We want to build an assist robot for keyhole surgery: a cart with two arms that stands at the table, one arm for the camera and one for an instrument such as a retractor. It's for small hospitals and surgical training centres that are short of a second pair of hands. The surgeon keeps hold of the instrument itself and moves it with little effort. The arm follows, and stays where it's left. Figure on 50 a year, at a build cost under €60,000. Their technicians have only hand tools, and must be able to swap power units and computers on site.

Each arm carries 1.5 kg or pulls with 20 N, and has to reach 900 mm ahead of the cart. Tables differ, so it should make up 250 mm in height and 250 mm in distance while the cart stands still. An arm mustn't sink when the power fails or someone hits stop, and the picture and the arms' positions have to survive ten minutes without mains. Hands will be near everything that moves, so no crushed fingers.

It goes through theatre doors and lifts: at most 750 mm wide, a base no longer than 850 mm, 1.6 m high when parked, and 350 kg. People will shove the handle with 400 N, and it mustn't tip. It plugs into a 230 V socket and may draw 800 W. It gets splashed, and is wiped down every day. The sterile couplers exist already: magnets hold them on a round 35 mm face, and they're clocked by an oblong key of 19 x 10 mm, 5 mm high and 4 mm off centre. Our touch screen has the 100 mm VESA pattern.

## Design

## Following a hand, then holding 20 N

The arm has two jobs that pull apart. While it follows, the surgeon's hand drives the joints backwards, so friction and moving mass must be small. While it holds, it must carry its load even without power.

I choose an upper arm of 503 mm and a forearm with wrist of 298 + 153 = 451 mm. A 20 N pull then asks up to 20 x 0.503 = 10 N m of the shoulder drive and 20 x 0.451 = 9 N m of the elbow drive, before any weight. I also expect a careless shove of 100 N at the tip. At 0.93 m that is 93 N m, more than a light drive will hold, so base, shoulder and elbow need real end stops.

The incision is a pivot for the instrument. The last two joints can therefore swing free.

## Fitting different tables

A longer arm could make up the distance to the table. With 300 mm more upper arm, the tool's moment at the shoulder rises from 10 to 16 N m, and the surgeon swings the extra mass all day. Instead each arm stands on a powered slide and a powered lift, each with 300 mm of travel.

One lift for both arms would be cheaper. I estimate 370 N on each lift, so a shared one would carry 740 N. A 200 W servo on a screw of 5 mm lead gives 2π x 0.64 x 0.85 / 0.005 = 684 N. Separate lifts also let the arms stand at different heights. All four stages share one screw bracket and one size of rail.

## Drives that can be pushed backwards

A high-ratio gearbox in each joint would be compact, but its friction would be in the surgeon's hand. I use a large motor with little reduction: 3:1 by toothed belt, then about 10:1 from a steel capstan to a 160 mm drum by wire rope. This gives 1.25 x 3 x 9.95 x 0.93 = 34.7 N m at the base and shoulder, which I rate at 34.5. The elbow's motor current is limited, so that the joint peaks at 24 N m, and I rate it at 15 N m.

Springs take part of the links' weight. I estimate that weight and 1.5 kg then leave 15 N m to the shoulder and 7 N m to the elbow. A 20 N pull raises these to about 18 and 9.5 N m.

Belts and ropes are doubled. At 55 N m peak a drum's two ropes share 55 / 0.0806 = 682 N, and one rope alone takes 1.8 kN. Pretension and bending round the 15 mm capstan come on top, so the ropes' life must be tested. Base, shoulder and elbow have steel stop pins, 2° beyond the controller's limits.

## Keeping the elbow's motor off the elbow

The elbow's bought motor and brake weigh 0.72 kg without their housing. At the elbow they would add 0.72 x 9.81 x 0.503 = 3.6 N m to the shoulder. They stay in the turret. A shaft inside the hollow shoulder shaft, two equal 24 mm cranks and a steel push rod carry the motion out. The crank is the longest whose rod still passes through the roll joint.

At the end stop the rod's lever shrinks to 10.5 mm, so the brake, slipping at an estimated 26 N m, puts 2.5 kN into the rod. As a 12 mm tube with a 5 mm bore, 503 mm between its pins, it buckles at π²EI/L² = 8 kN.

## Joints that are set and left

The roll of the upper arm is only a set-up movement, so a self-locking 48:1 worm suits it: 0.6 x 48 x 0.42 = 12 N m. It has no end stops; only the controller keeps it within 45° each way. A stop for when that fails must be added. The wrist's pitch is set by hand. A spring pushes a pin into one of seven notches, 30° apart, whose tapered flanks take out the play.

The tip ends in a 35 mm acetal face with the given key. Magnetic stainless steel lies 2 mm behind the face.

## Shapes that fifty a year can pay for

The cost aim decides the links. Milled from solid, a shoulder link starts as a block of 273 x 186 x 81 mm, or 11 kg of aluminium, to leave walls of about 4 mm. At 100 a year I sand-cast shoulder link, upper arm, forearm and stem in A356 and machine just the seats, joint faces, grooves and holes.

Large curved covers are thermoformed ABS, because injection moulds would not pay back on 50 sets. Flat and simply bent covers are laser-cut aluminium. Smaller shaped pieces such as the grips are printed; those in ASA that show are filled and painted, so that they wipe clean. Plates and housings are milled or turned, shafts turned, and worm and spur gears hardened.

## A base that can be shoved

The chassis is a 25 mm steel plate: 827 x 647 x 25 mm, less corners and notches, weighs 104 kg and lies low, so it is also the ballast. The ribs and the rear post are welded to it. The spine that carries the lift rails is bolted in, so that welding cannot distort its milled seats.

The front casters stand 110 mm further from the middle than the rear ones. At the same distance, with the casters trailing and all the mass over the middle, 290 x 9.81 x 0.19 = 540 N m would hold the cart down. But two arms of an estimated 20 kg, stretched out some 0.6 m ahead of the middle, take away 40 x 9.81 x 0.6 = 235 N m. That would leave 305 N m, and a 400 N push on a handle 1.01 m high gives 404 N m. The longer front costs 110 mm of reach and 19 kg, of which some 15 kg lie 0.11 m ahead of the wheels: 290 x 9.81 x 0.3 - 235 - 15 x 9.81 x 0.11 = 602 N m. The step in the front cover is deeper for it, so two ribs carry it. Sideways the casters give only 309 x 9.81 x 0.154 = 467 N m, so a wider track has to be worked out for arms swung to one side.

## Stopping without dropping

Base, shoulder and elbow each have a spring brake: 1.3 x 3 x 9.95 = 39 N m at base and shoulder, 24 N m at the elbow. The roll joint's worm locks itself. Each lift has a brake in its servo and a second one on the screw, so a broken belt drops nothing.

The stop button opens two relay channels, and either one cuts motor power and sets the brakes. Logic and encoders stay fed, without mains from a 12 Ah battery. Contact pads under the sleeves and an edge under the screen stop a lift that meets a hand.

## Cables through moving joints

Power, signals and field bus run through an energy chain at each lift and slide to the arm's drive. From there the arm's leads go up the hollow base post. A loose turn round the shoulder winds and unwinds with it. From there the wires pass through the hollow elbow and wrist axles.

## Building and servicing it

The frame comes first, then lifts and electrics. Motors, turrets and wrists are built on the bench. Each arm is built up with its slide and hung on its lift once the tower has its panels; the covers of the base follow. Battery, video computer and supplies come out through two screwed hatches at the rear, with the lifts down. The controller and the safety board lie behind a side panel of the tower; the stuck-on seal at its foot has to be renewed when it comes off.

## Check against the brief

- **1.5 kg or 20 N:** to be tested. The estimates are 18 of 34.5 N m at the shoulder and 9.5 of 15 N m at the elbow.
- **Light to move:** to be tested.
- **Reach 900 mm:** met, about 990 mm ahead of the bumper with the slide out, 690 mm with it in. The elbow stops some 28° short of straight.
- **Height and distance 250 mm:** met, 300 mm each, if 900 mm is the farthest table. If the 250 mm come on top, the arm is 160 mm short; the buyer must be asked.
- **No sinking:** missed by a small drop, else to be tested. The brakes hold 39 N m against an estimated 18 at the shoulder, and 24 against 9.5 at the elbow, but an arm can drop a little until they close. After a stop or a power cut the motors must hold until then; the delay and the stored charge for it have to be worked out. The push rod is single, so if it breaks the forearm falls. Rod, joints and crank screws must be sized for the safety factor that IEC 60601-1 asks of a support with no second one behind it; this has still to be worked out and tested.
- **Ten minutes without mains:** met. 13 A for ten minutes is 2.2 of 12 Ah. At that current a lead battery gives about half its charge, still 6 Ah.
- **Fingers:** to be tested. The slides have no contact pads, only a key that must be held while they move and a torque limit 100 N above friction; if that hurts a finger, they need pads too.
- **Size:** met as drawn, 665 mm wide, base 845 mm long over the bumper, 1,406 mm high. At the rear, under the push handle, the red handle that frees the casters stands out 30 mm past the bumper. That makes 875 mm, so the base keeps to 850 mm only if this handle isn't counted. Unless the buyer agrees to that, it has to be sunk 25 mm deeper. Whether the wider track keeps within 750 mm must still be checked.
- **350 kg:** to be weighed. I estimate 309 kg as drawn, and the wider track adds more.
- **Tipping at 400 N:** missed with both arms swung to one side, on the estimated masses. With both stretched out ahead, 602 N m stand against 404 N m; with the arms drawn in the margin sideways is small. Both are to be tested.
- **230 V, 800 W:** to be measured. The supplies can deliver 600 + 320 = 920 W, so arms and stages must not peak together. The controller has yet to be programmed to cap the motors at 380 W, and to slow the stages first. At an estimated 90% efficiency that makes (380 + 320) / 0.9 = 778 W at the plug.
- **Splashes and wiping:** to be tested. The joints have narrow gaps under the drape, but no lip seals. Liquid that leaves the troughs at the rear runs down over the hatches, where a welded hood, open below, sheds it past the air slots. The hood's mouth of 137 x 8.5 mm is as large as the 162 holes of 3 mm in one of the tower's vent panels. Those have no hood, and the safety board lies below them; if water gets in, they need louvres.
- **Coupler and screen:** met in size: face 35 mm, key 19 x 10 mm, 5 mm high and 4 mm off centre, screen holes 100 mm apart. How well the magnets hold through 2 mm of acetal is to be tested.
- **Hand tools:** to be tested. Power units and video computer fit through the hatches, but the front screws of both supplies lie over 530 mm in from the rear. If a long key can't turn them, hooks must replace them. Rope drums, their shafts and the shoulder link are reamed together and must be replaced as sets.
- **€60,000:** not costed; this must be done before release. Castings, thermoformed covers, one motor for six joints and one bracket for four stages serve it.

The model below doesn't yet have the wider track, the push rod's final sizes, the roll joint's end stop or the delayed power cut. All four hold up its release.

design.py (build123d, millimetres) builds the pieces and their assembly, and ends with product, the parts list, where each made piece names the folder of its shop programs. Part 1 of 6:

FILE: design.py
"""Bedside laparoscopy assistant: a cart with two co-manipulated seven-joint arms, each on a lift and a slide."""

import math
from bisect import bisect
from collections import defaultdict
from contextlib import contextmanager
from functools import cache

from build123d import *


# ---- Cart: z up, +x toward the handle, the left arm at -y
BAND_X, BAND_Y, BAND_R, BAND_T, BAND_FOOT = 362.5, 327.5, 60, 4, 60  # outside of the grey band
BAND_SEAM, BAND_FRONT, BAND_REAR = 294, (277, 298), (286, 296)  # top edge: across the end, and at the seam
BAND_RISE = 60  # degrees of each corner over which the top edge rises
BUMPER_T, BUMPER_Z = 5, (56, 166)
CHASSIS_Z, CHASSIS_T = 170, 25
CHASSIS_X, CHASSIS_Y = BAND_X - BAND_T, BAND_Y - BAND_T
NOSE = 110  # the front lies so much further from the middle than the rear, so that outstretched arms don't tip the cart
FRONT_X = CHASSIS_X + NOSE
EDGE_Z = 157  # screws of the band, under the bumper
CASTER_X, CASTER_Y, CASTER_TRAIL, WHEEL_D = 226, 190, 36, 125
UPRIGHT_X, UPRIGHT_T = (-95, 103), 6
DECK_Z, TONGUE_Z, TONGUE_R = 541, 581, 20
COVER_T, COVER_FOOT, COVER_DRAFT = 3, 268, 1.1  # draft
STEP_Z, STEP_SLOPE, RISER_X, RISER_R = 385, 13, -190, 75
REAR_COVER_Y, TROUGH_Y, TROUGH_FLOOR, TROUGH_LIP = 319, 317.3, 553, 572
STEP_FRONT = 0.2 - FRONT_X + (STEP_Z - COVER_FOOT) * math.tan(math.radians(COVER_DRAFT))
EYE_Z, EYE_SLOT = 362, (96, 30)  # sensor slot in the step
PANEL_T = 2.5
TOWER_X, TOWER_Y, TOWER_R, TOWER_FOOT = (-190, 362), 70, (20, 12), 582
TOWER_TOP, TOWER_KNEE, TOWER_SLOPE, CAP_HIGH, PANEL_TOP = 1108, 56, 15.5, 38, 38.5
FRAME_Y = TOWER_Y - PANEL_T
SPINE_PLATE, SPINE_T, HEAD_Z = 20, 15, (1065, 1105.5)  # the spine as rolled, and between its milled seats
RIB_X, POST_X, FRAME_T, RACK_T = 99, 345, 10, 6
STRIP_X, STRIP_TOP, STRIP_BAND, STRIP_SEAM = (-163, -77), 1086, (-144, -96, 598, 1075), (1.5, 0.3)  # the seam round its cover band: where, how wide and deep
POCKET_PANEL_X, POCKET_X, POCKET_Z, POCKET_DEEP = (-76, 73), (-66, 56), (592, 1046), 16
VENT_PANEL_X, VENT_AT, VENT_GRID, VENT_PITCH, VENT_D = (74, 336), (181, 945), (18, 9), 6.3, 3
MAST_X, MAST_D, MAST_WALL, MAST_Z = -108, 120, 3, (1115, 1396)
SCOOP = ((60, 1386), (10, 1334), (10, 1276), (60, 1238))  # distance from the mast's axis, height
HANDLE_D, HANDLE_WALL, HANDLE_SLOPE, HANDLE_CORNER = 32, 3, 15, (476, 981)
HANDLE_Y = CHASSIS_Y - UPRIGHT_T - HANDLE_D / 2
HANDLE_END, HANDLE_DROP, HANDLE_RISE, HANDLE_ANGLE, HANDLE_R = 115, 118, 28, 60, (50, 56, 50)
SCREEN, SCREEN_TILT, VESA, SCREEN_EDGE = (385, 243), 20.5, 100, 5  # the lowest 5 of its height are a contact edge
SCREEN_POST_X, SCREEN_HEAD, SCREEN_PIVOT, SCREEN_REACH = 0, (102, 1204), (132, 1222), 36

# ---- Stages; the slide is laid out from the Q1 axis with X forward and heights from the floor
ARM_X, ARM_Y = -242, 200
LIFT = SLIDE = STROKE = 300  # a higher lift would run the shells into the screen
RAIL_H, BLOCK_H, BLOCK_L, RAIL_PITCH, BLOCK_HOLES = 17.5, 30, 92, 60, (50, 32)  # size 20 profile rail
LIFT_RAILS, LIFT_Z, LIFT_SCREW_X, LIFT_BRACKET_Z = (-160, -5), 645, -108, 420
CARRIAGE_H, CARRIAGE_T = 100, 12
TONGUE_X, TONGUE_T, TONGUE_H, TONGUE_SEAT, TONGUE_SINK = -55, 16, 90, 3, 12.5
FLANGE_Y, FLANGE_L, FLANGE_TOP, TAB_Z, TRUNK_Z = (96, 110), 150, 700, 576, 661
BED_Z, PLATE_Z, PLATE_T, PLATE_Y, PLATE_END = (568, 588), 638, 20, 68, -516
SLIDE_RAIL_Y, SLIDE_BLOCK_X = 56, -101
SCREW_HIGH, SCREW_BELT, SLIDE_SCREW_Y, SLIDE_BRACKET_X = 32, 76.5, 66, -494
SERVO_SHAFT, SERVO_HUB, SERVO_KEY_Z = (11, 30), 20, -19  # the standard shaft of a 60 mm servo, and its pulley's hub, which reaches into the bracket
SCREW_SEAT, SCREW_KEYS_Z = (14, 32), (8, -38)  # on a ball screw: the seat of the lift's brake, and the keys of brake and pulley
SCREW_SHOULDER = 2  # a slide has no such seat: its ball track runs down to this shoulder, 8 past the nut at full stroke
LUG_X, LUG_T = -173, 25
BUFFER_D, BUFFER_H = 16, 25
CHAIN, CHAIN_INSIDE, CHAIN_PITCH = (12.5, 22), (10, 15), 13  # energy chain: high and wide, outside and inside
CHAIN_END, CHAIN_BASE, CHAIN_BOLTS, CHAIN_EAR = 26, 2.75, (-7, 7), 10.5  # its end pieces, which clamp the cables: length, base, screws along them, screws beside them
LIFT_CHAIN_R, LIFT_CHAIN_X, LIFT_CHAIN_Z = 20, -56, (585, 820, 613)  # its bend, and the heights of bend, fixed end and moving end
SLIDE_CHAIN_R, SLIDE_CHAIN_Y, SLIDE_CHAIN_X = 37, 70.25, (-430, -237, -400)  # likewise along the slide, on the tower's side
ANGLE, TRAY_X, TRAY_POSTS, CARRIER_POSTS = (30, 3), (-440, -208), (76, 60, (-254, -216)), (46.5, 70, (-415, -385))  # the angles that carry that chain; their standoffs: y, length, x
TRUNK = ((4, -4.5, (-2.1, -1.1)), (4, 4.5, (2.1, -1.1)), (3, 0, (0, 1.8)))  # each arm's 48 V, signal and field bus cables: diameter, place across a chain, place in the tongue's bore
CLAMP_AT = (0, 1022)  # on the spine, where the arm's cables cross the rear rail
PAD_Z, PAD_Y, PAD_LEAD = 559, (-78, 93.5), (74, 5)  # the contact pad under each sleeve; y and diameter of its lead's hole
SLEEVE_Y, SLEEVE_TOP, SLEEVE_T, SLEEVE_R, SLEEVE_X = 108.5, 812, 1.5, (16, 27), (-52, -560)
SLEEVE_ROOF_X, SLEEVE_WINDOW = -118, (-266, -108, 704)
DRUM_R, DRUM_Z, DRUM_EDGE, SHELL_T, SEAM = 113, (587, 821), 35, 3, 0.5
TAIL_X, TAIL_TOP, TAIL_R, TAIL_STEP = -437, 820, 30, -48
TAIL_HEM, TAIL_CORNER = {"outer": 647, "inner": 716}, 20

# ---- Arm: X along the link, Y along the joint axes toward the caps, Z up
SHOULDER_Z, YAW, RAISE, DROOP = 927, 5, 32, 54.5
YAW_RANGE, SHOULDER_RANGE, ELBOW_RANGE, OVERRUN = 120, (-52, 58), 60, 2  # the controller's limits, and how far beyond them the end stops lie
STOP_PIN, ELBOW_PIN, STOP_PLAY = (8, 20, 8), (6, 16, 5), 0.3  # stop pins of Q1 and Q2, and of Q4: diameter, length, height; room round a pin in its groove
YAW_STOP_R, SHOULDER_STOP_R, ELBOW_STOP_R = 62, 52, 45  # from their joints' axes
ROPE_DRUM_D, CAPSTAN_D, ROPE_D, CAPSTAN_REACH = 160, 15, 1.2, 89.5  # the capstan over the floor of its groove
BELT_REACH, BELT_Z, PULLEY_Z = 130.6, -34.35, -20.5  # 384 belts on 20 and 60 teeth; the stages' belt; the large pulley
TWIN_BELTS_Z, PINION_Z, PULLEY_W = (-25.3, -36.1), -12, 20.4  # each joint has two belts, a flange apart; the small pulley's hub
BELT_TAKE_UP, KEY_Z = (-2, 1), -30  # travel of each motor in its slots
ROPE_LUG, ROPE_END_R, ROPE_SLIT = (15, 22), 74, 1.5  # where the ropes end on their drum
ROPE_ENDS = {-1: (8, 2.5), 1: (14, 19.5)}  # on each lug, the height of one rope's adjuster and of the other rope's fixed ball: where the wraps have walked to when that lug nears the capstan
ROPE_TURNS, ROPE_PITCH, ROPE_GROOVE = 3, 1.4, (0.64, 0.4)  # each rope's wrap on the capstan; radius and depth of its round groove
CAPSTAN_RIM, CAPSTAN_FLANGE = CAPSTAN_D / 2 + ROPE_GROOVE[1], (18, 6.4, 1.6)  # the flange on its free end is an ISO 7093 washer
MOTOR_D, MOTOR_L, MOTOR_CAP, MOTOR_PCD, BRAKE_L = 82, 41, 8, 56, 29
CAPSTAN_X, CAPSTAN_BEARING = 42, (12, 28, 8)  # a 6001 in each face of the plate
CAPSTAN_Z = -math.sqrt(CAPSTAN_REACH**2 - CAPSTAN_X**2)
TURNTABLE_TOP = 37  # above the base plate
CHEEK_FOOT = PLATE_Z + TURNTABLE_TOP - SHOULDER_Z
# Both wraps are 11 wide together, and walk 4.6 each way over the elbow drum's 118 degrees
ROPE_DRUM_Y, ROPE_DRUM_W, ROPE_DRUM_WEB, ROPE_DRUM_RIM, ROPE_DRUM_SPOKE = (-1, -25), 22, 8, 16, 18  # shoulder, elbow
SPRING_ARM, SPRING_Y, SPRING_D, SPRING_ANCHOR = (40, 26), (-58.5, -82.5), (22, 15), -172  # shoulder, elbow
POST_R, ANCHOR_R, POST_GROOVE = 5, 6, 2  # the posts that the springs hook on, and the depth of their grooves
TURRET_Z, TURRET_EDGE, TURRET_SPLIT, TURRET_FACE, TURRET_LEDGE = (-104, 95), 100, 37, 45, -96
TURRET_SCREW_ANGLES, TURRET_SCREW_Z, TURRET_SCREW_SINK = (16, 164), -92, 1
HUB_R, HUB_Y, HUB_CAP_D, HUB_WALL = 93, (47, 128), 119, 8
UPPER_Y, UPPER_Z, ROLL_X = 89, 17, 180  # the Q3 axis and its seam
ELBOW_X, ELBOW_Z, ELBOW_R, ELBOW_Y, ELBOW_CAP_D = 503, 12, 53.5, (58, 121), 66
FORE_Y, FORE_HUB_Y, FORE_L, FORE_D = 26, (1, 57), 298, 36
CAST_WALL, CAST_DRAFT = 4, 2
CRANK_R, CRANK_Y, CRANK_BOSS, ROD_D = 24, (69, 80), 11.5, 12  # the longest crank whose rod passes the Q3 spindle
ELBOW_BEARINGS, ELBOW_ENCODER, ELBOW_LEAD, AXLE_FLANGE = (32, 54), 45, 52.5, (24, 30)  # along Y
BUSH_D, BUSH_FLANGE, ELBOW_FLOOR = (46, 52), (76, 3.5), 67
HUB_SPIGOT, HUB_FLOOR = 46, 54  # the shoulder shaft's pilot, and the machined floor of the hub
HUB_PIN, HUB_PIN_AT = (*ELBOW_PIN[:2], 8), (-28.5, 0)  # the dowel that carries Q2's torque from the link to the shaft's flange: diameter, length, height
SHOULDER_BEARING, SHOULDER_BUSH = (40, 62, 12), (68, 30)  # Q2 runs on two 6908; their bush's seat in the cheek, and its length
DRUM_BEARING = (17, 26, 7)  # a double-row 3803 carries the elbow's rope drum in the shoulder shaft
PAD_AT, PAD_D = (34, -23), 80  # how far that floor runs under the worm bracket
ROD_L = math.hypot(ELBOW_X, ELBOW_Z)
ROD_END, SWIVEL, ROD_BORE, ROD_THREAD = 30, 20, 5, 23  # what the rod ends and the swivel take of that length; the tube's bore, tapped M6
CRANK_SCREW, CRANK_SHIM, CRANK_SOCKET = (16, 9.5), (12, 6.1, 1), 7  # ISO 7379 shoulder screw 6: shoulder and M5 thread; its shim; its reamed socket in the crank
ROLL_ENCODER, ROLL_BEARINGS = 126, (135, 171)
SPACER_DOGS, ARM_DOGS, DOG_TOPS = (150, 163), (192, 205), (31.5, 32.5)  # screws on the far side of Q3: along it, and from its axis
WORM_MODULE, WORM_D, WHEEL_TEETH, WHEEL_X, WHEEL_W, WHEEL_HUB, WHEEL_SCREW = 1.25, 16, 48, 58, 12, 15, 10
WORM_AT = (WHEEL_X + WHEEL_W / 2, UPPER_Z - (WORM_MODULE * WHEEL_TEETH + WORM_D) / 2)
WORM_Y, WORM_PLAY, WORM_BEARINGS, WORM_LUG, WORM_WEB, WORM_TOP = (76, 102), 0.01, (64, 107), 11.5, 112, 116.5  # the play as set by the jack screw
WHEEL_RIM, WORM_NUT, WORM_NUT_NOSE, WORM_NUT_KEY = 32, (20, 0.75), 0.7, 12  # the wheel's radius beside its throat; thread, nose and key of the ring that preloads the worm
WORM_SLOT, JACK_AT = (4.02, 1), (57.5, 3)  # width and travel of the slots on the bracket's dowels; y of its jack screw and the top of its foot
SPUR_TEETH, SPUR_Y, SPUR_ANGLE, SHAFT_FLAT = 24, (56, 62), 197, 2  # module 1
ROLL_MOTOR_AT = (WORM_AT[0] + SPUR_TEETH * math.cos(math.radians(SPUR_ANGLE)), WORM_AT[1] + SPUR_TEETH * math.sin(math.radians(SPUR_ANGLE)))
GRIP_X, GRIP_W, GRIP_ROLL, BUTTON_X = (98, 195), 54, 15, 113

# Necks of the cast links: x, lowest z, highest z, half width
SHOULDER_NECK = [(0, -40, 40, 18), (30, -46, 60, 24), (60, -44, 72, 32), (100, -31, 66, 37), (140, -20, 56, 35), (183, -16, 50, 33)]
UPPER_NECK = [(0, -24, 24, 12), (25, -36, 30, 20), (55, -39, 31, 28), (95, -35.5, 25.5, 30), (200, -36, 26, 31), (325.5, -38, 28, 33)]
FORE_NECK = [(0, -24, 24, 10), (25, -30, 30, 15), (55, -26, 26, 19), (85, -19.5, 19.5, 18.3), (130, -18, 18, 18), (FORE_L, -18, 18, 18)]

# ---- Wrist, from where Q5 crosses Q6
WRIST_Y, WRIST_D, WRIST_X = 80, 41, (-62, 24)
KNUCKLE_D, KNUCKLE_Y, INDEX_BORE, INDEX_T = 42, (-81, -32), 31, 9
BOLT_X, BOLT_T, BOLT_PIN_Z, BOLT_TRAVEL, BOLT_FLOOR = -11.5, 8, 17.7, 4.5, -9  # the pin stands over the Q5 axis, on an arm of the bolt
BOLT_Y, BOLT_FOOT, BOLT_PLAY, BOLT_ARM = (-22.9, -16, -8.05), -2.5, 0.03, 3.5  # its face, the back of its arm, its back; half the arm's height
BOLT_POCKET, BOLT_SPRING_Y, BOLT_SPRING_Z = 5.4, -12, (-12, 8)  # the spring stands in a pocket at each end
NOTCH_TAPER, NOTCH_SPARE, NOTCH_DEEP = 5, 0.4, 6  # degrees of each flank, which lock themselves; room for the pin to follow their wear; depth, through the lip
PADDLE, PADDLE_AT = (50, 24, 5), (-14, -22, 25.5)
DOME_D, STEM_D, STEM_Y, STEM_ANGLE, STEM_R = 38.5, 26, -30, 50, 34
TIP_X, TIP_D, TIP_Y, TIP_CABLE_Y = 153, 35, (-50, -14), -28
STACK = 18  # bearing, encoder, bearing in each wrist joint
STOP_R, ROLL_RANGE, PITCH_RANGE, PIN_HOLE, DOWEL_HOLE, LEAD_HOLE = 16, 170, 90, 2.97, 3.97, 2.5
NOTCH_W, TRACK_W, INDEX_LIP = 3.08, 3.4, (25, 3.3)  # for 3 mm pins: notches and running grooves; bore and start of the index ring's lip
WRIST_LEAD_R, WRIST_LEAD_D = 11.75, 4.5  # the channel beside each wrist seat that the encoder's lead slides down
PITCH_STUB, PITCH_DOG, ROLL_STUB, ROLL_DOG, AXLE_NECK, DOG_GROOVE = (-19, -8), -13.5, 14, 31.5, 4.75, 2.65  # pressed ends of the wrist axles, and their screws
CLOCK_PIN, CLOCK_HOLE, INDEX_DOWEL = (0, 8), 1.98, (12, 13.5)  # dowels that clock the coupler face and the index ring

# ---- Standard threads and heads: pitch, clearance hole, head diameter, counterbore, key
THREAD = {2: (0.4, 2.4, 3.8, 4.4, 1.5), 3: (0.5, 3.4, 5.5, 6.5, 2.5), 4: (0.7, 4.5, 7, 8, 3), 5: (0.8, 5.5, 8.5, 10, 4), 6: (1, 6.6, 10, 11, 5),
          8: (1.25, 9, 13, 15, 6), 10: (1.5, 11, 16, 18, 8), 12: (1.75, 13.5, 18, 20, 10)}
UP, DOWN, FORE, AFT, OUT, IN = (0, 0, 1), (0, 0, -1), (1, 0, 0), (-1, 0, 0), (0, 1, 0), (0, -1, 0)
ON_Y, ON_X = Rot(-90, 0, 0), Rot(0, 90, 0)  # lay a piece's Z along Y, along X
LOW = (Align.CENTER, Align.CENTER, Align.MIN)
CUT = Mode.SUBTRACT
TIGHT, FIRM = 0.005, 0.01  # on the radius of bearing seats and journals (k5, N7): small bearings, and those from 40 mm
SLIP = 0.01  # play on the radius of a bearing's second ring (H7, g6), which is bonded, so that the bearing keeps its clearance
PRESS = 0.015  # interference on the radius of a steel axle in aluminium
BOND = 0.02  # play on the radius of a seat that is bonded with retaining compound
PRINT_ROOM = 0.2  # glue line round a print in its opening, and round a part in a printed pocket


def tan(degrees):
    return math.tan(math.radians(degrees))


def polar(radius, degrees):
    return radius * math.cos(math.radians(degrees)), radius * math.sin(math.radians(degrees))


def circle_of(count, radius, z, start=0):
    return [(*polar(radius, start + 360 * k / count), z) for k in range(count)]


def grid_of(x, y, pitch, z):
    return [(x + i * pitch[0] / 2, y + j * pitch[1] / 2, z) for i in (-1, 1) for j in (-1, 1)]


def facing(spot, way):
    return Plane(origin=spot, z_dir=way).location


# ---- Hole patterns that two pieces share
def rail_holes(travel):
    count = (travel + BLOCK_L - 14) // RAIL_PITCH + 1
    return [travel / 2 + (k - (count - 1) / 2) * RAIL_PITCH for k in range(count)]


def buffer_spots(travel):
    return [-(BLOCK_L + BUFFER_D) / 2, travel + (BLOCK_L + BUFFER_D) / 2]


BRACKET_BOLTS = (21, 111)
NUT_BOLTS = circle_of(4, 19, 0, 45)
EARTH_AT, BOND_AT = [(300, 10, CHASSIS_Z), (300, -32, CHASSIS_Z)], (-32, 330)
CASTERS = grid_of(-NOSE / 2, 0, (2 * CASTER_X + NOSE, 2 * CASTER_Y), CHASSIS_Z - CHASSIS_T)
UPRIGHT_BOLTS, SKIN_BOLTS, BAND_BOLTS = (-80, -25, 33, 88), (-360, -120, 125, 250), (-200, 0, 200)
COVER_POSTS = [(x, side * y) for x, y in ((-150, CHASSIS_Y - 13.75), (160, REAR_COVER_Y - PANEL_T - 10)) for side in (-1, 1)]
COVER_SCREW_Z = 282
HANDLE_BOLTS, HANDLE_PLUG = (15, 45), 60  # from the tube's end
STAY_AT, STAY_ROOT, TROUGH_BOLT, STRIP_FOOT = (RIB_X - FRAME_T / 2 - 10, 500), 15, (POST_X, 120), (-145, 588)
SPINE_FEET, SPINE_BOLTS = (-160, -90, -20, 60), (220, 400, 570, 1030)
SPINE_CLAMPS = [(x, z) for x in (-155, 70) for z in (380, 1045)]  # tooling holes, which hold the spine on the mill
SPINE_CHAIN_BOLTS = [spot for k in CHAIN_BOLTS for spot in ((LIFT_CHAIN_X + LIFT_CHAIN_R - CHAIN_EAR, LIFT_CHAIN_Z[1] + k), (CLAMP_AT[0] + k, CLAMP_AT[1] + CHAIN_EAR))]
STEP_RIBS, CATCH_Y, CATCH_Z = (-385, -285), 200, DECK_Z - 6
FRONT_COVER_BOLTS = (COVER_POSTS[0][0], *STEP_RIBS)
HATCH_Y, HATCH_AT, HATCH, HATCH_OPENING = 167, 408, (182, 230), (150, 212)  # the battery and the supplies come out through them
HATCH_BOLTS = grid_of(0, 0, (HATCH[0] - 16, 160), 0)
HOOD, HOOD_T = (70, 6, 92, 10), 1.5  # over the hatch's slots: half its width, its foot and top from the hatch's middle, its depth
RELEASE_Z, RELEASE_TRAVEL, RELEASE_L = 450, 30, 70  # the casters' hand release
STRAP_X, STRAP_Y, STRAP_T = TAIL_X + 22, 11, 3
GUARD_R, GUARD_T, GUARD_BOLTS, BELT_GUARD_BOLTS = 108.5, 2, [(-120, -22), (-120, 22)], [(-51, 0), (-253, 0)]
MAST_SCREWS, MAST_SCREW_Z = (FORE, OUT), MAST_Z[0] + 10
HEAD_BOLTS = [(-172, 0), (-35, 0), (36, 0)]
MAST_BOLTS = [(MAST_X + x, y) for x, y, _ in circle_of(3, 40, 0, 60)]
STRIP_BOLTS, STRIP_HOLES = [(-149, 1071), (-131, 1079), (-105, 1079), (-87, 1071)], [(-142, 1079), (-94, 1079)]
POCKET_BOLTS = [(-68, 1057), (65, 620)]
VENT_BOLTS, FRONT_BOLTS, REAR_BOLTS = (1044, 827, 610), (620, 997), (976, 620)
BED_BOLTS = [ARM_X - TONGUE_X + k for k in (-60, -20, 20, 60)]
BED_BOLT_Y = ARM_Y - sum(FLANGE_Y) / 2
TONGUE_BOLTS = (-32, 0, 32)
SLEEVE_BOLTS = (-101, -320, -520)
LUG_BOLTS = [(LUG_X + LUG_T / 2 + k, 81) for k in (-6.5, 6.5)]
SHELL_BOLTS, HOOK_AT = [(34, 48), (-22, 48)], (-53, 732)
CHEEK_BOLTS, CHEEK_BOLT_Z = [(-65, 10), (65, 10)], 26  # their heads lie above the groove of Q1's stop
# The two cables to the arm run up the cheek and over the shoulder bush in a loose turn, which winds and unwinds with Q2
HARNESS_Y, HARNESS_LOOP = 26, [(50, -10), (53, 10), (59, 42), (60, 75), (58, 108), (53, 138)]  # its corners: radius, angle
TIE_MOUNTS, TIE_SCREW, TIE_FOOT = [(0, -76, 90), (*polar(*HARNESS_LOOP[0]), HARNESS_LOOP[0][1] + 90)], -6, 2  # x, z and the way that the cables run; its screw, along them; its foot
FACE_BOLTS = [(-66, -25), (66, -25)]
HUB_BOLTS = [(x, HUB_FLOOR, z) for x, z, _ in circle_of(4, 28.5, 0, 45)]
WORM_BOLTS, WORM_DOWELS, WORM_SINK = [(36, -47), (54, -47), (47, -6.4)], [(45, -47), (38, -6.4)], 3
ROLL_MOTOR_BOLTS = [(ROLL_MOTOR_AT[0], ROLL_MOTOR_AT[1] + k) for k in (-7, 7)]
AXLE_BOLTS = [(x, z) for x, z, _ in circle_of(4, 27, 0, 45)]
BUSH_BOLTS = [(x, z) for x, z, _ in circle_of(6, 32.5, 0, 30)]
GRIP_CABLES = (GRIP_X[0] + 32, GRIP_X[1] - 20)
GRIP_BOLTS = [(GRIP_X[0] + 30, -22.5), (GRIP_X[1] - 12, 22.5)]
HUB_CABLE, HEAD_CABLES = (-30, 40), [(MAST_X - 8, 26, 14), (SCREEN_POST_X, 16, 8)]
FAN_AT, BOARD_AT, BOARD, CONTROLLER_AT, STOP_Z, INLET_AT = (181, 925), (207, 785), (190, 160), (222, 650), 880, (0, 330)
POWER_Z, SOCKETS_Z, SOCKETS, SOCKETS_BOLTS = 928, 392, (76, 34), (-47, 47)  # the on/standby button over the stop button; the signal sockets over the inlet
# Boxed units on the chassis: centre, size; each has an ear at both ends of its length
BOXES = {"Motor supply": ((-60, -200), (225, 124, 41)), "Logic supply": ((-60, 200), (215, 115, 30)), "Video computer": ((235, -110), (170, 130, 75)), "Battery": ((235, 110), (170, 130, 165)),
         "Shunt regulator": ((-30, 85), (120, 70, 45))}
CONTACTORS = [((x, -90), (55, 45, 60)) for x in (-70, 20)]
ARM_DRIVE_X, ARM_DRIVE, CONTROLLER = -316, (76, 76, 70), (130, 80, 40)


def ears(centre, size, z):
    return [(centre[0] + k * (size[0] / 2 + 7), centre[1], z) for k in (-1, 1)]


# ---- Features
def broken(profile, edge):
    """The outline with its outside corners chamfered."""
    turn = sum(a[0] * b[1] - b[0] * a[1] for a, b in zip(profile, profile[1:] + profile[:1]))
    points = []
    for a, b, c in zip(profile[-1:] + profile, profile, profile[1:] + profile[:1]):
        u, v = Vector(*a) - Vector(*b), Vector(*c) - Vector(*b)
        if edge and b[0] > 0 and v.cross(u).Z * turn > 0 and abs(u.normalized().dot(v.normalized())) < 0.3 and min(u.length, v.length) >= 0.8:
            size = min(edge, 0.4 * u.length, 0.4 * v.length)
            points += [tuple(Vector(*b) + w.normalized() * size)[:2] for w in (u, v)]
        else:
            points.append(b)
    return points


def sketch(*corners, on=Plane.XY):
    """An outline through (u, v) or (u, v, radius) corners."""
    with BuildSketch(on) as drawn:
        Polygon(*[c[:2] for c in corners], align=None)
        for corner in corners:
            if len(corner) > 2 and corner[2]:
                fillet(drawn.vertices().sort_by_distance((*corner[:2], 0))[0], corner[2])
    return drawn.sketch


def spin(*profile, edge=0.0, at=Location(), mode=Mode.ADD):
    """Revolves (radius, z) corners about the Z of at; edge is the lead-in chamfer."""
    plane = Plane(at * Plane.XZ.location)
    revolve(sketch(*broken(list(profile), edge), on=plane), Axis(at.position, Plane(at).z_dir), mode=mode)


def slab(corners, axis, start, end, mode=Mode.ADD):
    """Extrudes an outline along an axis: corners are (y, z) along X, (x, z) along Y, (x, y) along Z."""
    plane, way = {"X": (Plane.YZ.offset(start), FORE), "Y": (Plane.XZ.offset(-start), OUT), "Z": (Plane.XY.offset(start), UP)}[axis]
    extrude(sketch(*corners, on=plane), end - start, dir=way, mode=mode)


def oblong(u0, u1, v0, v1, radius=0):
    return [(u0, v0, radius), (u1, v0, radius), (u1, v1, radius), (u0, v1, radius)]


def holes(spots, way, *steps):
    """Holes of (radius, depth) steps, entered from the side that way points to."""
    section = Face(Wire.make_polygon([(0, 0, 0), *[(r, 0, -depth) for r, depth in steps], *([(0, 0, -steps[-1][1])] if steps[-1][0] else [])]))
    add([facing(spot, way) * Solid.revolve(section, 360, Axis.Z) for spot in spots], mode=CUT)


def drill(spots, way, d, depth, blind=False):
    holes(spots, way, (d / 2, 0), (d / 2, depth), *([(0, depth + d / 2 * tan(20))] if blind else []))


def tap(spots, way, size, depth, blind=True):
    core, floor = (size - THREAD[size][0]) / 2, depth + 2 * THREAD[size][0]
    holes(spots, way, (size / 2, 0), (size / 2, depth), *([(core, depth), (core, floor), (0, floor + core * tan(20))] if blind else []))


def counterbore(spots, way, size, depth, sink):
    holes(spots, way, (THREAD[size][3] / 2, 0), (THREAD[size][3] / 2, sink), (THREAD[size][1] / 2, sink), (THREAD[size][1] / 2, depth))


def countersink(spots, way, size, depth):
    rim, clear = 1.12 * size, THREAD[size][1] / 2
    holes(spots, way, (rim, 0), (clear, rim - clear), (clear, depth))


def slots(spots, way, along, d, depth):
    """Slots in which a motor slides to tension its belt."""
    with BuildSketch(*[Plane(origin=spot, x_dir=along, z_dir=way) for spot in spots]) as drawn:
        with Locations((sum(BELT_TAKE_UP) / 2, 0)):
            SlotCenterToCenter(BELT_TAKE_UP[1] - BELT_TAKE_UP[0], d)
    extrude(drawn.sketch, depth, dir=-Vector(way), mode=CUT)


def seat(spots, way, d, depth, tight=0.0):
    """A bored seat with its lead-in."""
    holes(spots, way, (d / 2 + 0.4 - tight, 0), (d / 2 - tight, 0.4), (d / 2 - tight, depth))


def stop_pin_holes(spots, way, pin):
    d, length, high = pin
    drill(spots, way, d - 2 * PRESS, length - high + 0.5, blind=True)


def stop_track(radius, middle, reach):
    """Centre line of a groove whose ends meet a stop pin just past reach degrees each way."""
    reach += OVERRUN - math.degrees(STOP_PLAY / radius)
    return [polar(radius, middle + reach * k / 200) for k in range(-200, 201)]


def stop_groove(face, track, pin, gap):
    """face: its Z points to the pin, which stands in a piece gap away."""
    with BuildSketch(face) as groove:
        SlotArc(Edge.make_three_point_arc(*track[::200]), pin[0] + 2 * STOP_PLAY)
    extrude(groove.sketch, pin[2] - gap + 0.5, dir=-face.z_dir, mode=CUT)


def gear_outline(module, teeth, play):
    """Involute teeth of 20 degrees, one of them on +X."""
    pitch = module * teeth / 2
    base, root, tip = pitch * math.cos(math.radians(20)), pitch - 1.25 * module, pitch + module

    def half(radius):
        angle = math.acos(min(base / radius, 1))
        return math.degrees((math.pi * module / 2 - play) / 2 / pitch + tan(20) - math.radians(20) - math.tan(angle) + angle)

    radii = [root + (tip - root) * k / 4 for k in range(5)]
    edges = []
    for k in range(teeth):
        mid, step = 360 * k / teeth, 360 / teeth
        rising, falling = [polar(r, mid - half(r)) for r in radii], [polar(r, mid + half(r)) for r in radii[::-1]]
        edges += [Edge.make_spline([Vector(p) for p in rising]), Edge.make_line(rising[-1], falling[0]), Edge.make_spline([Vector(p) for p in falling]), Edge.make_line(falling[-1], polar(root, mid + step - half(root)))]
    return Face(Wire(edges))


def curve(rows, x):
    """The smooth curve through rows, at x."""
    k = min(max(bisect([row[0] for row in rows], x) - 1, 0), len(rows) - 2)

    def slope(i, j):
        a, b = rows[max(i - 1, 0)], rows[min(i + 1, len(rows) - 1)]
        return (b[j] - a[j]) / (b[0] - a[0])

    h = rows[k + 1][0] - rows[k][0]
    t = min(max((x - rows[k][0]) / h, 0), 1)
    return [(1 + 2 * t) * (1 - t) ** 2 * rows[k][j] + t * (1 - t) ** 2 * h * slope(k, j) + t * t * (3 - 2 * t) * rows[k + 1][j] + t * t * (t - 1) * h * slope(k + 1, j) for j in range(1, len(rows[0]))]


def link_skin(radius, faces, edges, neck, mid, blend, wall=0):
    """One loft over a hub about Y (radius, two faces and their edge radii) that flows into a neck along X. The parting is y = mid; with wall, the room inside."""

    def outside(x, y, z):
        edge = edges[y > sum(faces) / 2]
        p, q = math.hypot(x, z) - radius + tan(CAST_DRAFT) * abs(y - mid) + edge, abs(y - sum(faces) / 2) - (faces[1] - faces[0]) / 2 + edge
        to_hub = math.hypot(max(p, 0), max(q, 0)) + min(max(p, q), 0) - edge
        low, high, wide = curve(neck, x)
        parts = ((y - mid, wide), (z - (low + high) / 2, (high - low) / 2), (min(x, 0), wide))
        size = math.hypot(*(u / half for u, half in parts))
        to_neck = (size - 1) * size / (math.hypot(*(u / half**2 for u, half in parts)) or 1)
        return min(to_hub, to_neck) - (max(blend - abs(to_hub - to_neck), 0)) ** 2 / (4 * blend) + wall

    def section(x, lean, flat):
        centre, points = Vector(x, mid, sum(curve(neck, x)[:2]) / 2), []
        for k in range(41):
            turn = math.pi * k / 20 - 0.12 * math.sin(math.pi * k / 10)
            way, near, far = (math.sin(lean), math.cos(lean) * math.sin(turn), math.cos(lean) * math.cos(turn)), 0, 2 * radius
            for _ in range(20):
                half = (near + far) / 2
                near, far = (half, far) if outside(x + half * way[0], mid + half * way[1], centre.Z + half * way[2]) < 0 else (near, half)
            points.append(centre + Vector(way) * near)
        points = [Vector(points[0].X, p.Y, p.Z) for p in points] if flat else points
        return Wire([Edge.make_spline(points[k : k + 21], parameters=list(range(21))) for k in (0, 20)])

    end = neck[-1][0] + 2 * (wall > 0)
    leans = [(0, 29), (0.3, 42), (0.7, 42), (1.15, 24), (1.65, 6), (1.9, 0), (1.95, 0), (9, 0)]
    count, growth = 30, max(end / radius / 2, 1.001) ** (1 / 14)
    stations = [end * (growth**k - 1) / (growth**count - 1) for k in range(1, count + 1)]
    rings = [(0, lean) for lean in range(-87, 30, 4)] + [(x, curve(leans, x / radius)[0]) for x in stations]
    return Solid.make_loft([section(x, math.radians(lean), k == 0) for k, (x, lean) in enumerate(rings)])


# ======== Standard parts and bought units ========
def hex_socket(across, top, depth):
    slab([polar(across / math.sqrt(3), 60 * k) for k in range(6)], "Z", top - depth, top + 1, CUT)


def shank(size, length):
    tip = 0.6 * THREAD[size][0]
    return (size / 2, tip - length), (size / 2 - tip, -length), (0, -length)


@cache
def make_cap_screw(size, length):
    head = THREAD[size][2] / 2
    with BuildPart() as screw:
        spin((0, size), (head, size), (head, 0), (size / 2, 0), *shank(size, length))
        hex_socket(THREAD[size][4], size, size / 2)
    return screw.part


@cache
def make_button_screw(size, length):
    with BuildPart() as screw:
        spin((0, 0.55 * size), (0.4 * size, 0.55 * size), (0.86 * size, 0.22 * size), (0.95 * size, 0.08 * size), (0.95 * size, 0), (size / 2, 0), *shank(size, length))
        hex_socket(0.625 * size, 0.55 * size, 0.33 * size)
    return screw.part


@cache
def make_sunk_screw(size, length):
    with BuildPart() as screw:
        spin((0, 0), (1.12 * size, 0), (size / 2, -0.62 * size), *shank(size, length))
        hex_socket(0.64 * size, 0, 0.4 * size)
    return screw.part


@cache
def make_set_screw(size, length):
    with BuildPart() as screw:
        spin((0, 0), (size / 2, 0), *shank(size, length))
        hex_socket(size / 2, 0, 0.4 * length)
    return screw.part


@cache
def make_shoulder_screw():
    shoulder, thread = CRANK_SCREW
    with BuildPart() as screw:
        spin((0, 4.5), (5, 4.5), (5, 0), (2.99, 0), (2.99, -shoulder), (2.5, -shoulder), *shank(5, shoulder + thread))
        hex_socket(3, 4.5, 2.5)
    return screw.part


@cache
def make_tapping_screw():
    with BuildPart() as screw:
        spin((0, 2.4), (1.8, 2.4), (2.75, 1.4), (2.75, 0), (1.45, 0), (1.45, -7.2), (0.3, -9.5), (0, -9.5))
        for long, short in ((1.4, 0.3), (0.3, 1.4)):
            slab(oblong(-long, long, -short, short), "Z", 1.2, 3, CUT)
    return screw.part


@cache
def make_spring_post(across, rim, size, thread, grooves):
    neck = rim - POST_GROOVE
    with BuildPart() as post:
        slab([polar(across / math.sqrt(3), 60 * k) for k in range(6)], "Z", 0, 6)
        necks = [corner for z in grooves for corner in ((rim, z - 2), (neck, z - 2), (neck, z + 2), (rim, z + 2))]
        spin((0, grooves[-1] + 5), (rim, grooves[-1] + 5), *necks[::-1], (rim, 3), (size / 2, 0), *shank(size, thread))
    return post.part


@cache
def make_rope_adjuster():
    """A hollow screw with its lock nut, slit to take the rope; the swaged ball lies on its head."""
    with BuildPart() as adjuster:
        spin((0, 7), (2, 7), (2, 0), *shank(4, 8))
        for z0, z1 in ((0, 2.2), (4, 7)):
            slab([polar(4, 60 * k + 30) for k in range(6)], "Z", z0, z1)
        drill([(0, 0, 7)], UP, 1.6, 15)
        slab(oblong(-0.65, 0.65, 0, 5), "Z", -8, 7, CUT)
    return adjuster.part


DOG_POINT = {4: (2.5, 2), 5: (3.5, 2.6)}  # ISO 4028: diameter and length


@cache
def make_dog_screw(size, length):
    d, point = DOG_POINT[size]
    with BuildPart() as screw:
        spin((0, 0), (size / 2, 0), (size / 2, point - length), (d / 2, point - length), (d / 2, -length), (0, -length))
        hex_socket(size / 2, 0, 0.4 * length)
    return screw.part


@cache
def make_snap_ring(bore, outside, thick):
    with BuildPart() as ring:
        spin((bore / 2, 0), (outside / 2, 0), (outside / 2, thick), (bore / 2, thick))
        slab(oblong(-1, 1, -outside, 0), "Z", 0, thick, CUT)
    return ring.part


@cache
def make_nut():
    with BuildPart() as nut:
        slab([polar(4.04, 60 * k) for k in range(6)], "Z", 0, 3.2)
        drill([(0, 0, 3.2)], UP, 4, 3.2)
    return nut.part


@cache
def make_o_ring(bore):
    with BuildPart() as ring:
        Torus(bore / 2 + 0.5, 0.5)
    return ring.part


@cache
def make_slot_seal(side):
    """Two lips that leave 9 mm of the tower's slot; left out where the tongue presses them aside."""
    x0, x1, z0, z1 = POCKET_X[0] - 4.3, TONGUE_X + 22, POCKET_Z[0] + 3, POCKET_Z[1] - 3
    with BuildPart() as seal:
        slab([(x, side * y) for x, y in ((x0, -14), (x0, 0), (x1, 0), (x1, -1.5), (x0 + 1.5, -1.5), (x0 + 1.5, -14))], "Z", z0, z1)
        slab(oblong(TONGUE_X - 4.5, TONGUE_X + 4.5, z0 + 3, z1 - 3), "Y", -2, 2, CUT)
        slab(oblong(TONGUE_X - TONGUE_T / 2 - 0.5, TONGUE_X + TONGUE_T / 2 + 0.5, z0 + 3, LIFT_Z + TONGUE_H / 2 + 0.5), "Y", -2, 2, CUT)
    return seal.part


@cache
def make_tube(outer, bore, length):
    with BuildPart() as tube:
        spin((bore / 2, 0), (outer / 2, 0), (outer / 2, length), (bore / 2, length))
    return tube.part


def make_grommet(outer, bore, length):
    return make_tube(outer - 0.04, bore, length)


@cache
def make_dowel(d, length, edge=0.3):
    with BuildPart() as pin:
        spin((0, 0), (d / 2, 0), (d / 2, length), (0, length), edge=edge)
    return pin.part


@cache
def make_standoff(size, length, stud):
    with BuildPart() as post:
        slab([polar(size, 60 * k) for k in range(6)], "Z", 0, length)
        spin((0, 0), (size / 2, 0), *shank(size, stud))
        drill([(0, 0, length)], UP, size, min(10, length - 2))
    return post.part


@cache
def make_lock_nut():
    with BuildPart() as nut:
        slab([polar(10.39, 60 * k) for k in range(6)], "Z", 0, 6)
        spin((6, 0), (7.5, 0), (11, 1.2), (11, 4.8), (7.5, 6), (6, 6), mode=Mode.INTERSECT)
    return nut.part


@cache
def make_key(width, length, square=False):
    with BuildPart() as key:
        with BuildSketch():
            SlotOverall(length, width)
            if square:
                Rectangle(length / 2, width, align=(Align.MIN, Align.CENTER))
        extrude(amount=width)
    return key.part


@cache
def make_circlip():
    with BuildPart() as clip:
        spin((7.15, 0), (9.3, 0), (9.3, 1), (7.15, 1))
        slab(oblong(-4.5, 4.5, -10.6, -7.2), "Z", 0, 1)
        slab(oblong(-1.4, 1.4, -12, -5), "Z", 0, 1, CUT)
        drill([(x, -8.9, 1) for x in (-2.9, 2.9)], UP, 1.7, 1)
    return clip.part


@cache
def make_bearing_ring(bore, outside, width, outer):
    race = (bore + 0.32 * (outside - bore)) / 2
    inside, rim = (race + 0.05, outside / 2) if outer else (bore / 2, race)
    with BuildPart() as ring:
        spin((inside, 0), (rim, 0), (rim, width), (inside, width), edge=0.3)
    return ring.part


@cache
def make_encoder_ring(bore, outside, width, outer):
    gap = (bore + 0.4 * (outside - bore)) / 2
    inside, rim, inset = (gap + 0.3, outside / 2 - 0.03, 0) if outer else (bore / 2 + 0.03, gap, 0.5)
    with BuildPart() as ring:
        spin((inside, inset), (rim, inset), (rim, width - inset), (inside, width - inset), edge=0.3)
    return ring.part


@cache
def make_motor_stator():
    with BuildPart() as stator:
        spin((25.5, 0), (26, 0), (26, -5), (32.4, -5), (32.4, 0), (35, 0), (35, 18), (32.4, 18), (32.4, 23), (26, 23), (26, 18), (25.5, 18), edge=0.3)
    return stator.part


@cache
def make_motor_rotor():
    with BuildPart() as rotor:
        spin((20, 0), (24.9, 0), (24.9, 18), (20, 18), edge=0.3)
    return rotor.part


@cache
def make_brake_body():
    with BuildPart() as brake:
        spin((8, 5), (28, 5), (28, BRAKE_L), (8, BRAKE_L))
        with PolarLocations(24, 3):
            Cylinder(2.75, 5, align=LOW)
        drill(circle_of(3, 24, BRAKE_L), UP, 3.2, BRAKE_L)
    return brake.part


@cache
def make_brake_disc():
    with BuildPart() as disc:
        spin((4, 0.1), (20, 0.1), (20, 4.9), (7, 4.9), (7, 10), (4, 10))
        slab(oblong(0, 5, -1, 1), "Z", 0, 10, CUT)
    return disc.part


SCREW_BRAKE_BOLTS = circle_of(3, 24, BRAKE_L, 60)


@cache
def make_screw_brake_body():
    with BuildPart() as brake:
        spin((14.5, 0), (28, 0), (28, 2), (14.5, 2))
        spin((12.5, 7), (28, 7), (28, BRAKE_L), (12.5, BRAKE_L))
        with PolarLocations(24, 3, 60):
            Cylinder(2.75, 7, align=LOW)
        drill(SCREW_BRAKE_BOLTS, UP, 3.2, BRAKE_L)
    return brake.part


@cache
def make_screw_brake_disc():
    bore = SCREW_SEAT[0] / 2
    with BuildPart() as disc:
        spin((bore, 2.1), (20, 2.1), (20, 6.9), (12, 6.9), (12, 15), (bore, 15))
        slab(oblong(0, bore + 2.3, -2.5, 2.5), "Z", 0, 15, CUT)
    return disc.part


def pulley_radius(teeth):
    return 3 * teeth / math.tau - 0.38


@cache
def make_pulley(teeth, hub, bore, key, long=7.5):
    """long: the length of its hub."""
    rim, top = pulley_radius(teeth), long + 12.7
    with BuildPart() as pulley:
        spin((bore / 2, 0), (hub / 2, 0), (hub / 2, long), (rim + 2.2, long), (rim + 2.2, long + 1.2), (rim, long + 1.2), (rim, top - 1.2), (rim + 2.2, top - 1.2), (rim + 2.2, top), (bore / 2, top))
        slab(oblong(-bore / 2 - 0.47 * key, 0, -key / 2, key / 2), "Z", 0, top, CUT)
        with Locations((0, 0, long + 1.2)), PolarLocations(rim, teeth):
            Box(2.5, 1.7, 10.3, align=LOW, mode=CUT)
        drill([(hub / 2 + 1, 0, long - 3.75)], FORE, 4, hub / 2)
    return pulley.part


@cache
def make_twin_pulley():
    """Each of a joint's two belts has its own groove, so that a broken one can't foul the other."""
    rim = pulley_radius(20)
    grooves = [(PINION_Z - z - 4.9, PINION_Z - z + 4.9) for z in TWIN_BELTS_Z]
    first, top = grooves[0][0] - 1, grooves[1][1] + 1
    with BuildPart() as pulley:
        spin((4, 0), (8, 0), (8, first), (rim + 2.2, first), *[corner for a, b in grooves for corner in ((rim + 2.2, a), (rim, a), (rim, b), (rim + 2.2, b))], (rim + 2.2, top), (4, top))
        slab(oblong(-4.94, 0, -1, 1), "Z", 0, top, CUT)
        with Locations(*[(0, 0, a) for a, _ in grooves]), PolarLocations(rim, 20):
            Box(2.5, 1.7, 9.8, align=LOW, mode=CUT)
        drill([(9, 0, 3.75)], FORE, 4, 8)
    return pulley.part

@cache
def make_wide_pulley():
    """Carries both belts; the small pulley's flanges guide them."""
    rim = pulley_radius(60)
    with BuildPart() as pulley:
        spin((5, 0), (rim, 0), (rim, PULLEY_W), (5, PULLEY_W))
        slab(oblong(-6.41, 0, -1.5, 1.5), "Z", 0, PULLEY_W, CUT)
        with PolarLocations(rim, 60):
            Box(2.5, 1.7, PULLEY_W, align=LOW, mode=CUT)
        drill([(rim + 1, 0, PULLEY_W / 2)], FORE, 4, rim)
    return pulley.part


@cache
def make_belt(first, second, reach, lanes=(0,)):
    """One belt in each lane; the teeth are left off."""
    lean = math.degrees(math.acos((pulley_radius(first) - pulley_radius(second)) / reach))
    with BuildPart() as belt:
        for back, mode in ((1.2, Mode.ADD), (0.01, CUT)):
            a, b = pulley_radius(first) + back, pulley_radius(second) + back
            (ax, ay), (bx, by) = polar(a, lean), polar(b, lean)
            with BuildSketch(*[Plane.XY.offset(z) for z in lanes]):
                with BuildLine():
                    ThreePointArc((ax, ay), (-a, 0), (ax, -ay))
                    Line((ax, -ay), (reach + bx, -by))
                    ThreePointArc((reach + bx, -by), (reach + b, 0), (reach + bx, by))
                    Line((reach + bx, by), (ax, ay))
                make_face()
            extrude(amount=4.5, both=True, mode=mode)
    return belt.part


@cache
def make_rope():
    """Two ropes side by side, each from its ball round the drum and the capstan to its adjuster; drawn as closed bands over the groove."""
    with BuildPart() as rope:
        for z in (-(ROPE_TURNS + 1) * ROPE_PITCH / 2, (ROPE_TURNS + 1) * ROPE_PITCH / 2):
            for x, d, turns in ((0, ROPE_DRUM_D, 1), (CAPSTAN_REACH, 2 * CAPSTAN_RIM, ROPE_TURNS)):
                inside, half = d / 2 + 0.01, turns * ROPE_PITCH / 2
                spin((inside, -half), (inside + ROPE_D, -half), (inside + ROPE_D, half), (inside, half), edge=0.3, at=Pos(x, 0, z))
    return rope.part


@cache
def make_rod_end_eye():
    with BuildPart() as eye:
        Cylinder(9, 6.75)
        spin((0, 0), (3.3, 0), (3.3, 8), (5, 14), (5, 30), (0, 30), at=ON_X)
        Sphere(6.38, mode=CUT)
        drill([(30, 0, 0)], FORE, 6, 12)
    return eye.part


@cache
def make_rod_end_ball():
    with BuildPart() as ball:
        Sphere(6.35)
        spin((3, -4.5), (7, -4.5), (7, 4.5), (3, 4.5), mode=Mode.INTERSECT)
    return ball.part


@cache
def make_swivel_stud():
    with BuildPart() as stud:
        spin((0, -10), (3, -10), (3, 0), (5, 0), (5, 3), (2.97, 3), (2.97, 9), (4.5, 9), (4.5, 13), (0, 13))
    return stud.part


@cache
def make_swivel_body():
    with BuildPart() as body:
        spin((3, 3.1), (6, 3.1), (6, 20), (3, 20), (3, 40), (0, 40), (0, 13.05), (4.55, 13.05), (4.55, 8.95), (3, 8.95))
    return body.part


@cache
def make_roll_motor_shaft():
    with BuildPart() as shaft:
        spin((0, 0), (2.49, 0), (2.49, 20), (0, 20), edge=0.3)
        slab(oblong(SHAFT_FLAT, 3, -3, 3), "Z", 0, SPUR_Y[1] - SPUR_Y[0], CUT)
    return shaft.part


@cache
def make_roll_motor():
    with BuildPart() as motor:
        spin((2.55, -2), (4.48, -2), (4.48, 0), (9.5, 0), (9.5, 48), (0, 48), (0, 6), (2.55, 6))
        drill([(0, y, 0) for y in (-7, 7)], DOWN, 2, 5)
    return motor.part


@cache
def make_servo_motor():
    with BuildPart() as motor:
        slab(oblong(-30, 30, -30, 30, 6), "Z", 0, 118)
        spin((0, -3), (24.98, -3), (24.98, 0), (0, 0))
        drill([(0, 0, -3)], DOWN, SERVO_SHAFT[0] + 0.1, 23)
        drill(circle_of(4, 35, 0, 45), DOWN, 4, 12)
    return motor.part


@cache
def make_servo_shaft():
    radius, end = SERVO_SHAFT[0] / 2, -SERVO_SHAFT[1]
    with BuildPart() as shaft:
        spin((0, end), (radius, end), (radius, 20), (0, 20), edge=0.3)
        keyseat(radius, SERVO_KEY_Z - 8.1, SERVO_KEY_Z + 8.1, 4, 2.5)
    return shaft.part


@cache
def make_ball_screw(length, braked):
    radius, top = SCREW_SEAT[0] / 2, SCREW_SEAT[1] if braked else SCREW_SHOULDER
    with BuildPart() as screw:
        spin((0, -49), (5, -49), (5, -28), (6, -28), (6, 0), (radius, 0), (radius, top), (8, top + 1), (8, length), (0, length))
        keyseat(5, SCREW_KEYS_Z[1] - 6.1, SCREW_KEYS_Z[1] + 6.1, 3, 1.8)
        if braked:
            keyseat(radius, SCREW_KEYS_Z[0] - 6.1, SCREW_KEYS_Z[0] + 6.1, 5, 3)
    return screw.part


@cache
def make_ball_nut():
    with BuildPart() as nut:
        spin((8, -10), (24, -10), (24, 0), (13.99, 0), (13.99, 40), (8, 40))
        slab(oblong(-30, 30, -20, 20), "Z", -10, 40, Mode.INTERSECT)
        drill(NUT_BOLTS, UP, 5.5, 10)
    return nut.part


RAIL_SECTION = [(10, 0), (10, 5), (7.3, 8), (7.3, 11), (10, 14), (10, RAIL_H)]


@cache
def make_rail(travel):
    with BuildPart() as rail:
        slab(RAIL_SECTION + [(-y, z) for y, z in RAIL_SECTION[::-1]], "X", -BLOCK_L / 2, travel + BLOCK_L / 2)
        holes([(x, 0, RAIL_H) for x in rail_holes(travel)], UP, (4.75, 0), (4.75, 8.5), (3, 8.5), (3, RAIL_H))
    return rail.part


@cache
def make_rail_block():
    way = [(y + 0.05, z + 0.05 * (z == RAIL_H)) for y, z in RAIL_SECTION]
    with BuildPart() as block:
        slab(oblong(-22, 22, 4.6, BLOCK_H), "X", -BLOCK_L / 2, BLOCK_L / 2)
        slab(way + [(-y, z) for y, z in way[::-1]], "X", -BLOCK_L / 2, BLOCK_L / 2, CUT)
        drill(grid_of(0, 0, BLOCK_HOLES, BLOCK_H), UP, 5, 7)
    return block.part


@cache
def make_buffer():
    with BuildPart() as buffer:
        spin((0, BUFFER_H), (BUFFER_D / 2, BUFFER_H), (BUFFER_D / 2, 0), (2.5, 0), *shank(5, 6))
    return buffer.part


@cache
def make_box(length, width, height):
    """A boxed electronic unit with two ears and cooling grooves."""
    with BuildPart() as box:
        slab(oblong(-length / 2, length / 2, -width / 2, width / 2, 3), "Z", 0, height)
        slab(oblong(-length / 2 - 14, length / 2 + 14, -12, 12, 3), "Z", 0, 2)
        with Locations((0, 0, height)), GridLocations(1, 9, 1, width // 12):
            Box(length - 30, 4, 4, mode=CUT)
        drill(ears((0, 0), (length,), 2), UP, 4.5, 2)
    return box.part


@cache
def make_arm_drive():
    """Its sockets are keyed by a cut corner: power and bus, the four leads to the turret, and one at each end."""
    length, _, height = ARM_DRIVE
    box = make_box(*ARM_DRIVE)
    sockets = [(Pos(-31.5, -1.5, height), 6, 9, 8), (Pos(30, 0, height), 5, 13, 8), (facing((-length / 2, 0, 42), AFT), 7, 7, 3), (facing((length / 2, 0, 35), FORE), 7, 7, 3)]
    with BuildPart() as unit:
        add(box)
        for place, a, b, high in sockets:
            for wall, mode in ((0, Mode.ADD), (1, CUT)):
                u, v = a - wall, b - wall
                extrude(sketch((-u, -v), (u, -v), (u, v - 2), (u - 2, v), (-u, v), on=Plane(place)), high, dir=Plane(place).z_dir, mode=mode)
    return unit.part


@cache
def make_fan():
    with BuildPart() as fan:
        slab(oblong(-40, 40, -40, 40, 4), "Z", 0, 25)
        spin((16, 3), (38, 3), (38, 25), (16, 25), mode=CUT)
        with PolarLocations(27, 8):
            Cylinder(9.5, 3, align=LOW, mode=CUT)
        drill(grid_of(0, 0, (71.5, 71.5), 25), UP, 4.5, 25)
    return fan.part


@cache
def make_stop_button():
    with BuildPart() as button:
        spin((0, -42), (11, -42), (11, 0), (15, 0), (15, 10), (10, 12), (10, 20), (20, 22), (20, 30), (12, 35), (0, 36))
    return button.part


@cache
def make_power_button():
    with BuildPart() as button:
        spin((0, -42), (11, -42), (11, 0), (14, 0), (13, 2.5), (9.5, 2.5), (9.5, 1.5), (0, 1.5))
    return button.part


SOCKET_SPOTS = (-27, -10, 9, 27)


@cache
def make_socket_panel():
    """Video in and out on BNC, network and USB."""
    (wide, high), (first, second, network, usb) = (size / 2 for size in SOCKETS), SOCKET_SPOTS
    with BuildPart() as panel:
        slab(oblong(0.3 - wide, wide - 0.3, 0.3 - high, high - 0.3, 3), "Z", -30, 0)
        slab(oblong(SOCKETS_BOLTS[0] - 7, SOCKETS_BOLTS[1] + 7, -high - 4, high + 4, 4), "Z", 0, PANEL_T)
        for x in (first, second):
            spin((4.1, PANEL_T), (4.8, PANEL_T), (4.8, 14), (4.1, 14), at=Pos(x, 0, 0))
        slab(oblong(network - 6, network + 6, -4, 4), "Z", -14, PANEL_T, CUT)
        slab(oblong(usb - 6.25, usb + 6.25, -2.6, 2.6), "Z", -9, PANEL_T, CUT)
        drill([(x, 0, PANEL_T) for x in SOCKETS_BOLTS], UP, 4.5, PANEL_T)
    return panel.part


@cache
def make_chain_end(ear):
    """The cables run along X and are clamped in it; it stands on its base, z = 0, and is screwed through an ear or from behind."""
    (high, wide), (room, across), half = CHAIN, CHAIN_INSIDE, CHAIN_END / 2
    with BuildPart() as end:
        slab(oblong(-high / 2, high / 2, 0, CHAIN_BASE + wide), "X", -half, half)
        slab(oblong(-room / 2, room / 2, CHAIN_BASE + (wide - across) / 2, CHAIN_BASE + (wide + across) / 2), "X", -half, half, CUT)
        for d, offset, _ in TRUNK:  # the jaws of the strain relief
            for side in (-1, 1):
                slab(oblong(side * d / 2, side * room / 2, CHAIN_BASE + wide / 2 + offset - 1.5, CHAIN_BASE + wide / 2 + offset + 1.5), "X", -3, 3)
        if ear:
            slab(oblong(-half, half, 0, CHAIN_EAR + 4), "Z", 0, CHAIN_BASE)
            drill([(x, CHAIN_EAR, 0) for x in CHAIN_BOLTS], DOWN, 3.4, CHAIN_BASE)
        else:
            drill([(x, 0, 0) for x in CHAIN_BOLTS], DOWN, 3, 5.8)
    return end.part


@cache
def make_tie_mount():
    """With its tie round two cables, which run along X over the screw."""
    high = HARNESS_Y - PLATE_T
    with BuildPart() as mount:
        slab(oblong(TIE_SCREW - 4, 2, -5, 5, 1), "Z", 0, TIE_FOOT)
        slab([(-5, TIE_FOOT), (5, TIE_FOOT), (5, high + 3, 3), (-5, high + 3, 3)], "X", -1.5, 1)
        slab(oblong(-3.65, 3.65, high - 1.75, high + 1.75, 1.7), "X", -2, 2, CUT)
        drill([(TIE_SCREW, 0, TIE_FOOT)], UP, 3.4, TIE_FOOT)
    return mount.part


@cache
def make_energy_chain(radius, bend, fixed, moving):
    """It bends about Z; the fixed run lies at -Y, the moving run at +Y, and both go along X to their end pieces. Drawn in one piece, at the start of the stroke."""
    runs = {-radius: fixed - bend - CHAIN_END / 2, radius: moving - bend - CHAIN_END / 2}
    with BuildPart() as chain:
        for (high, wide), mode in ((CHAIN, Mode.ADD), (CHAIN_INSIDE, CUT)):
            with BuildSketch() as side:
                Circle(radius + high / 2)
                Circle(radius - high / 2, mode=CUT)
                split(bisect_by=Plane.YZ, keep=Keep.BOTTOM)
                for y, length in runs.items():
                    with Locations((0, y)):
                        Rectangle(length, high, align=(Align.MIN, Align.CENTER))
            extrude(side.sketch, wide / 2, both=True, mode=mode)
        with Locations(*[(x, y, 0) for y, length in runs.items() for x in range(CHAIN_PITCH // 2, int(length) - 5, CHAIN_PITCH)]):  # the gaps between the links' bars
            Box(CHAIN_PITCH / 2, CHAIN[0] + 1, CHAIN_INSIDE[1], mode=CUT)
        count = round(math.pi * radius / CHAIN_PITCH)
        with PolarLocations(radius, count, 90 + 90 / count, 180):
            Box(CHAIN[0] + 2, CHAIN_PITCH / 2, CHAIN_INSIDE[1], mode=CUT)
    return chain.part


@cache
def make_release_body():
    with BuildPart() as body:
        spin((0, -RELEASE_L), (11, -RELEASE_L), (11, 0), (15, 0), (15, 5), (4.05, 5), (4.05, -6), (7.05, -6), (7.05, -12 - RELEASE_TRAVEL), (0, -12 - RELEASE_TRAVEL))
    return body.part


@cache
def make_release_handle():
    foot = -12 - RELEASE_TRAVEL
    with BuildPart() as handle:
        spin((0, foot), (7, foot), (7, foot + 6), (4, foot + 6), (4, 30), (0, 30))
        spin((0, -35), (7, -35), (7, 35), (0, 35), edge=2, at=Pos(0, 0, 32) * ON_X)
    return handle.part


CLINCH_HOLE = 5.4


@cache
def make_clinch_nut():
    with BuildPart() as nut:
        spin((2, -1.4), (CLINCH_HOLE / 2, -1.4), (CLINCH_HOLE / 2, 0), (3.95, 0), (3.95, 3), (2, 3))
    return nut.part


@cache
def make_panel_nut():
    with BuildPart() as nut:
        slab([polar(16, 45 * k) for k in range(8)], "Z", 0, 6)
        drill([(0, 0, 6)], UP, 22, 6)
    return nut.part


@cache
def make_mains_inlet():
    with BuildPart() as inlet:
        slab(oblong(-13.6, 13.6, -23.6, 23.6, 1), "Z", -28, 0)
        slab([(13.6, -PANEL_T), (14.2, -PANEL_T), (13.6, -8), (-13.6, -8), (-14.2, -PANEL_T)], "Y", -6, 6)
        slab(oblong(-15.5, 15.5, -25.75, 25.75, 2), "Z", 0, 3)
        slab([(-12, -21), (12, -21), (12, -10), (7, -4), (-7, -4), (-12, -10)], "Z", -13, 3, CUT)
        slab(oblong(-10, 10, 9, 22, 1), "Z", 3, 7)
    return inlet.part


@cache
def make_sensor(length, width, depth):
    with BuildPart() as sensor:
        slab(oblong(-length / 2, length / 2, -width / 2, width / 2, width / 2 - 1), "Z", -depth, 0)
        drill([(x, 0, 0) for x in (-0.3 * length, 0, 0.3 * length)], UP, 8, 0.4)
    return sensor.part
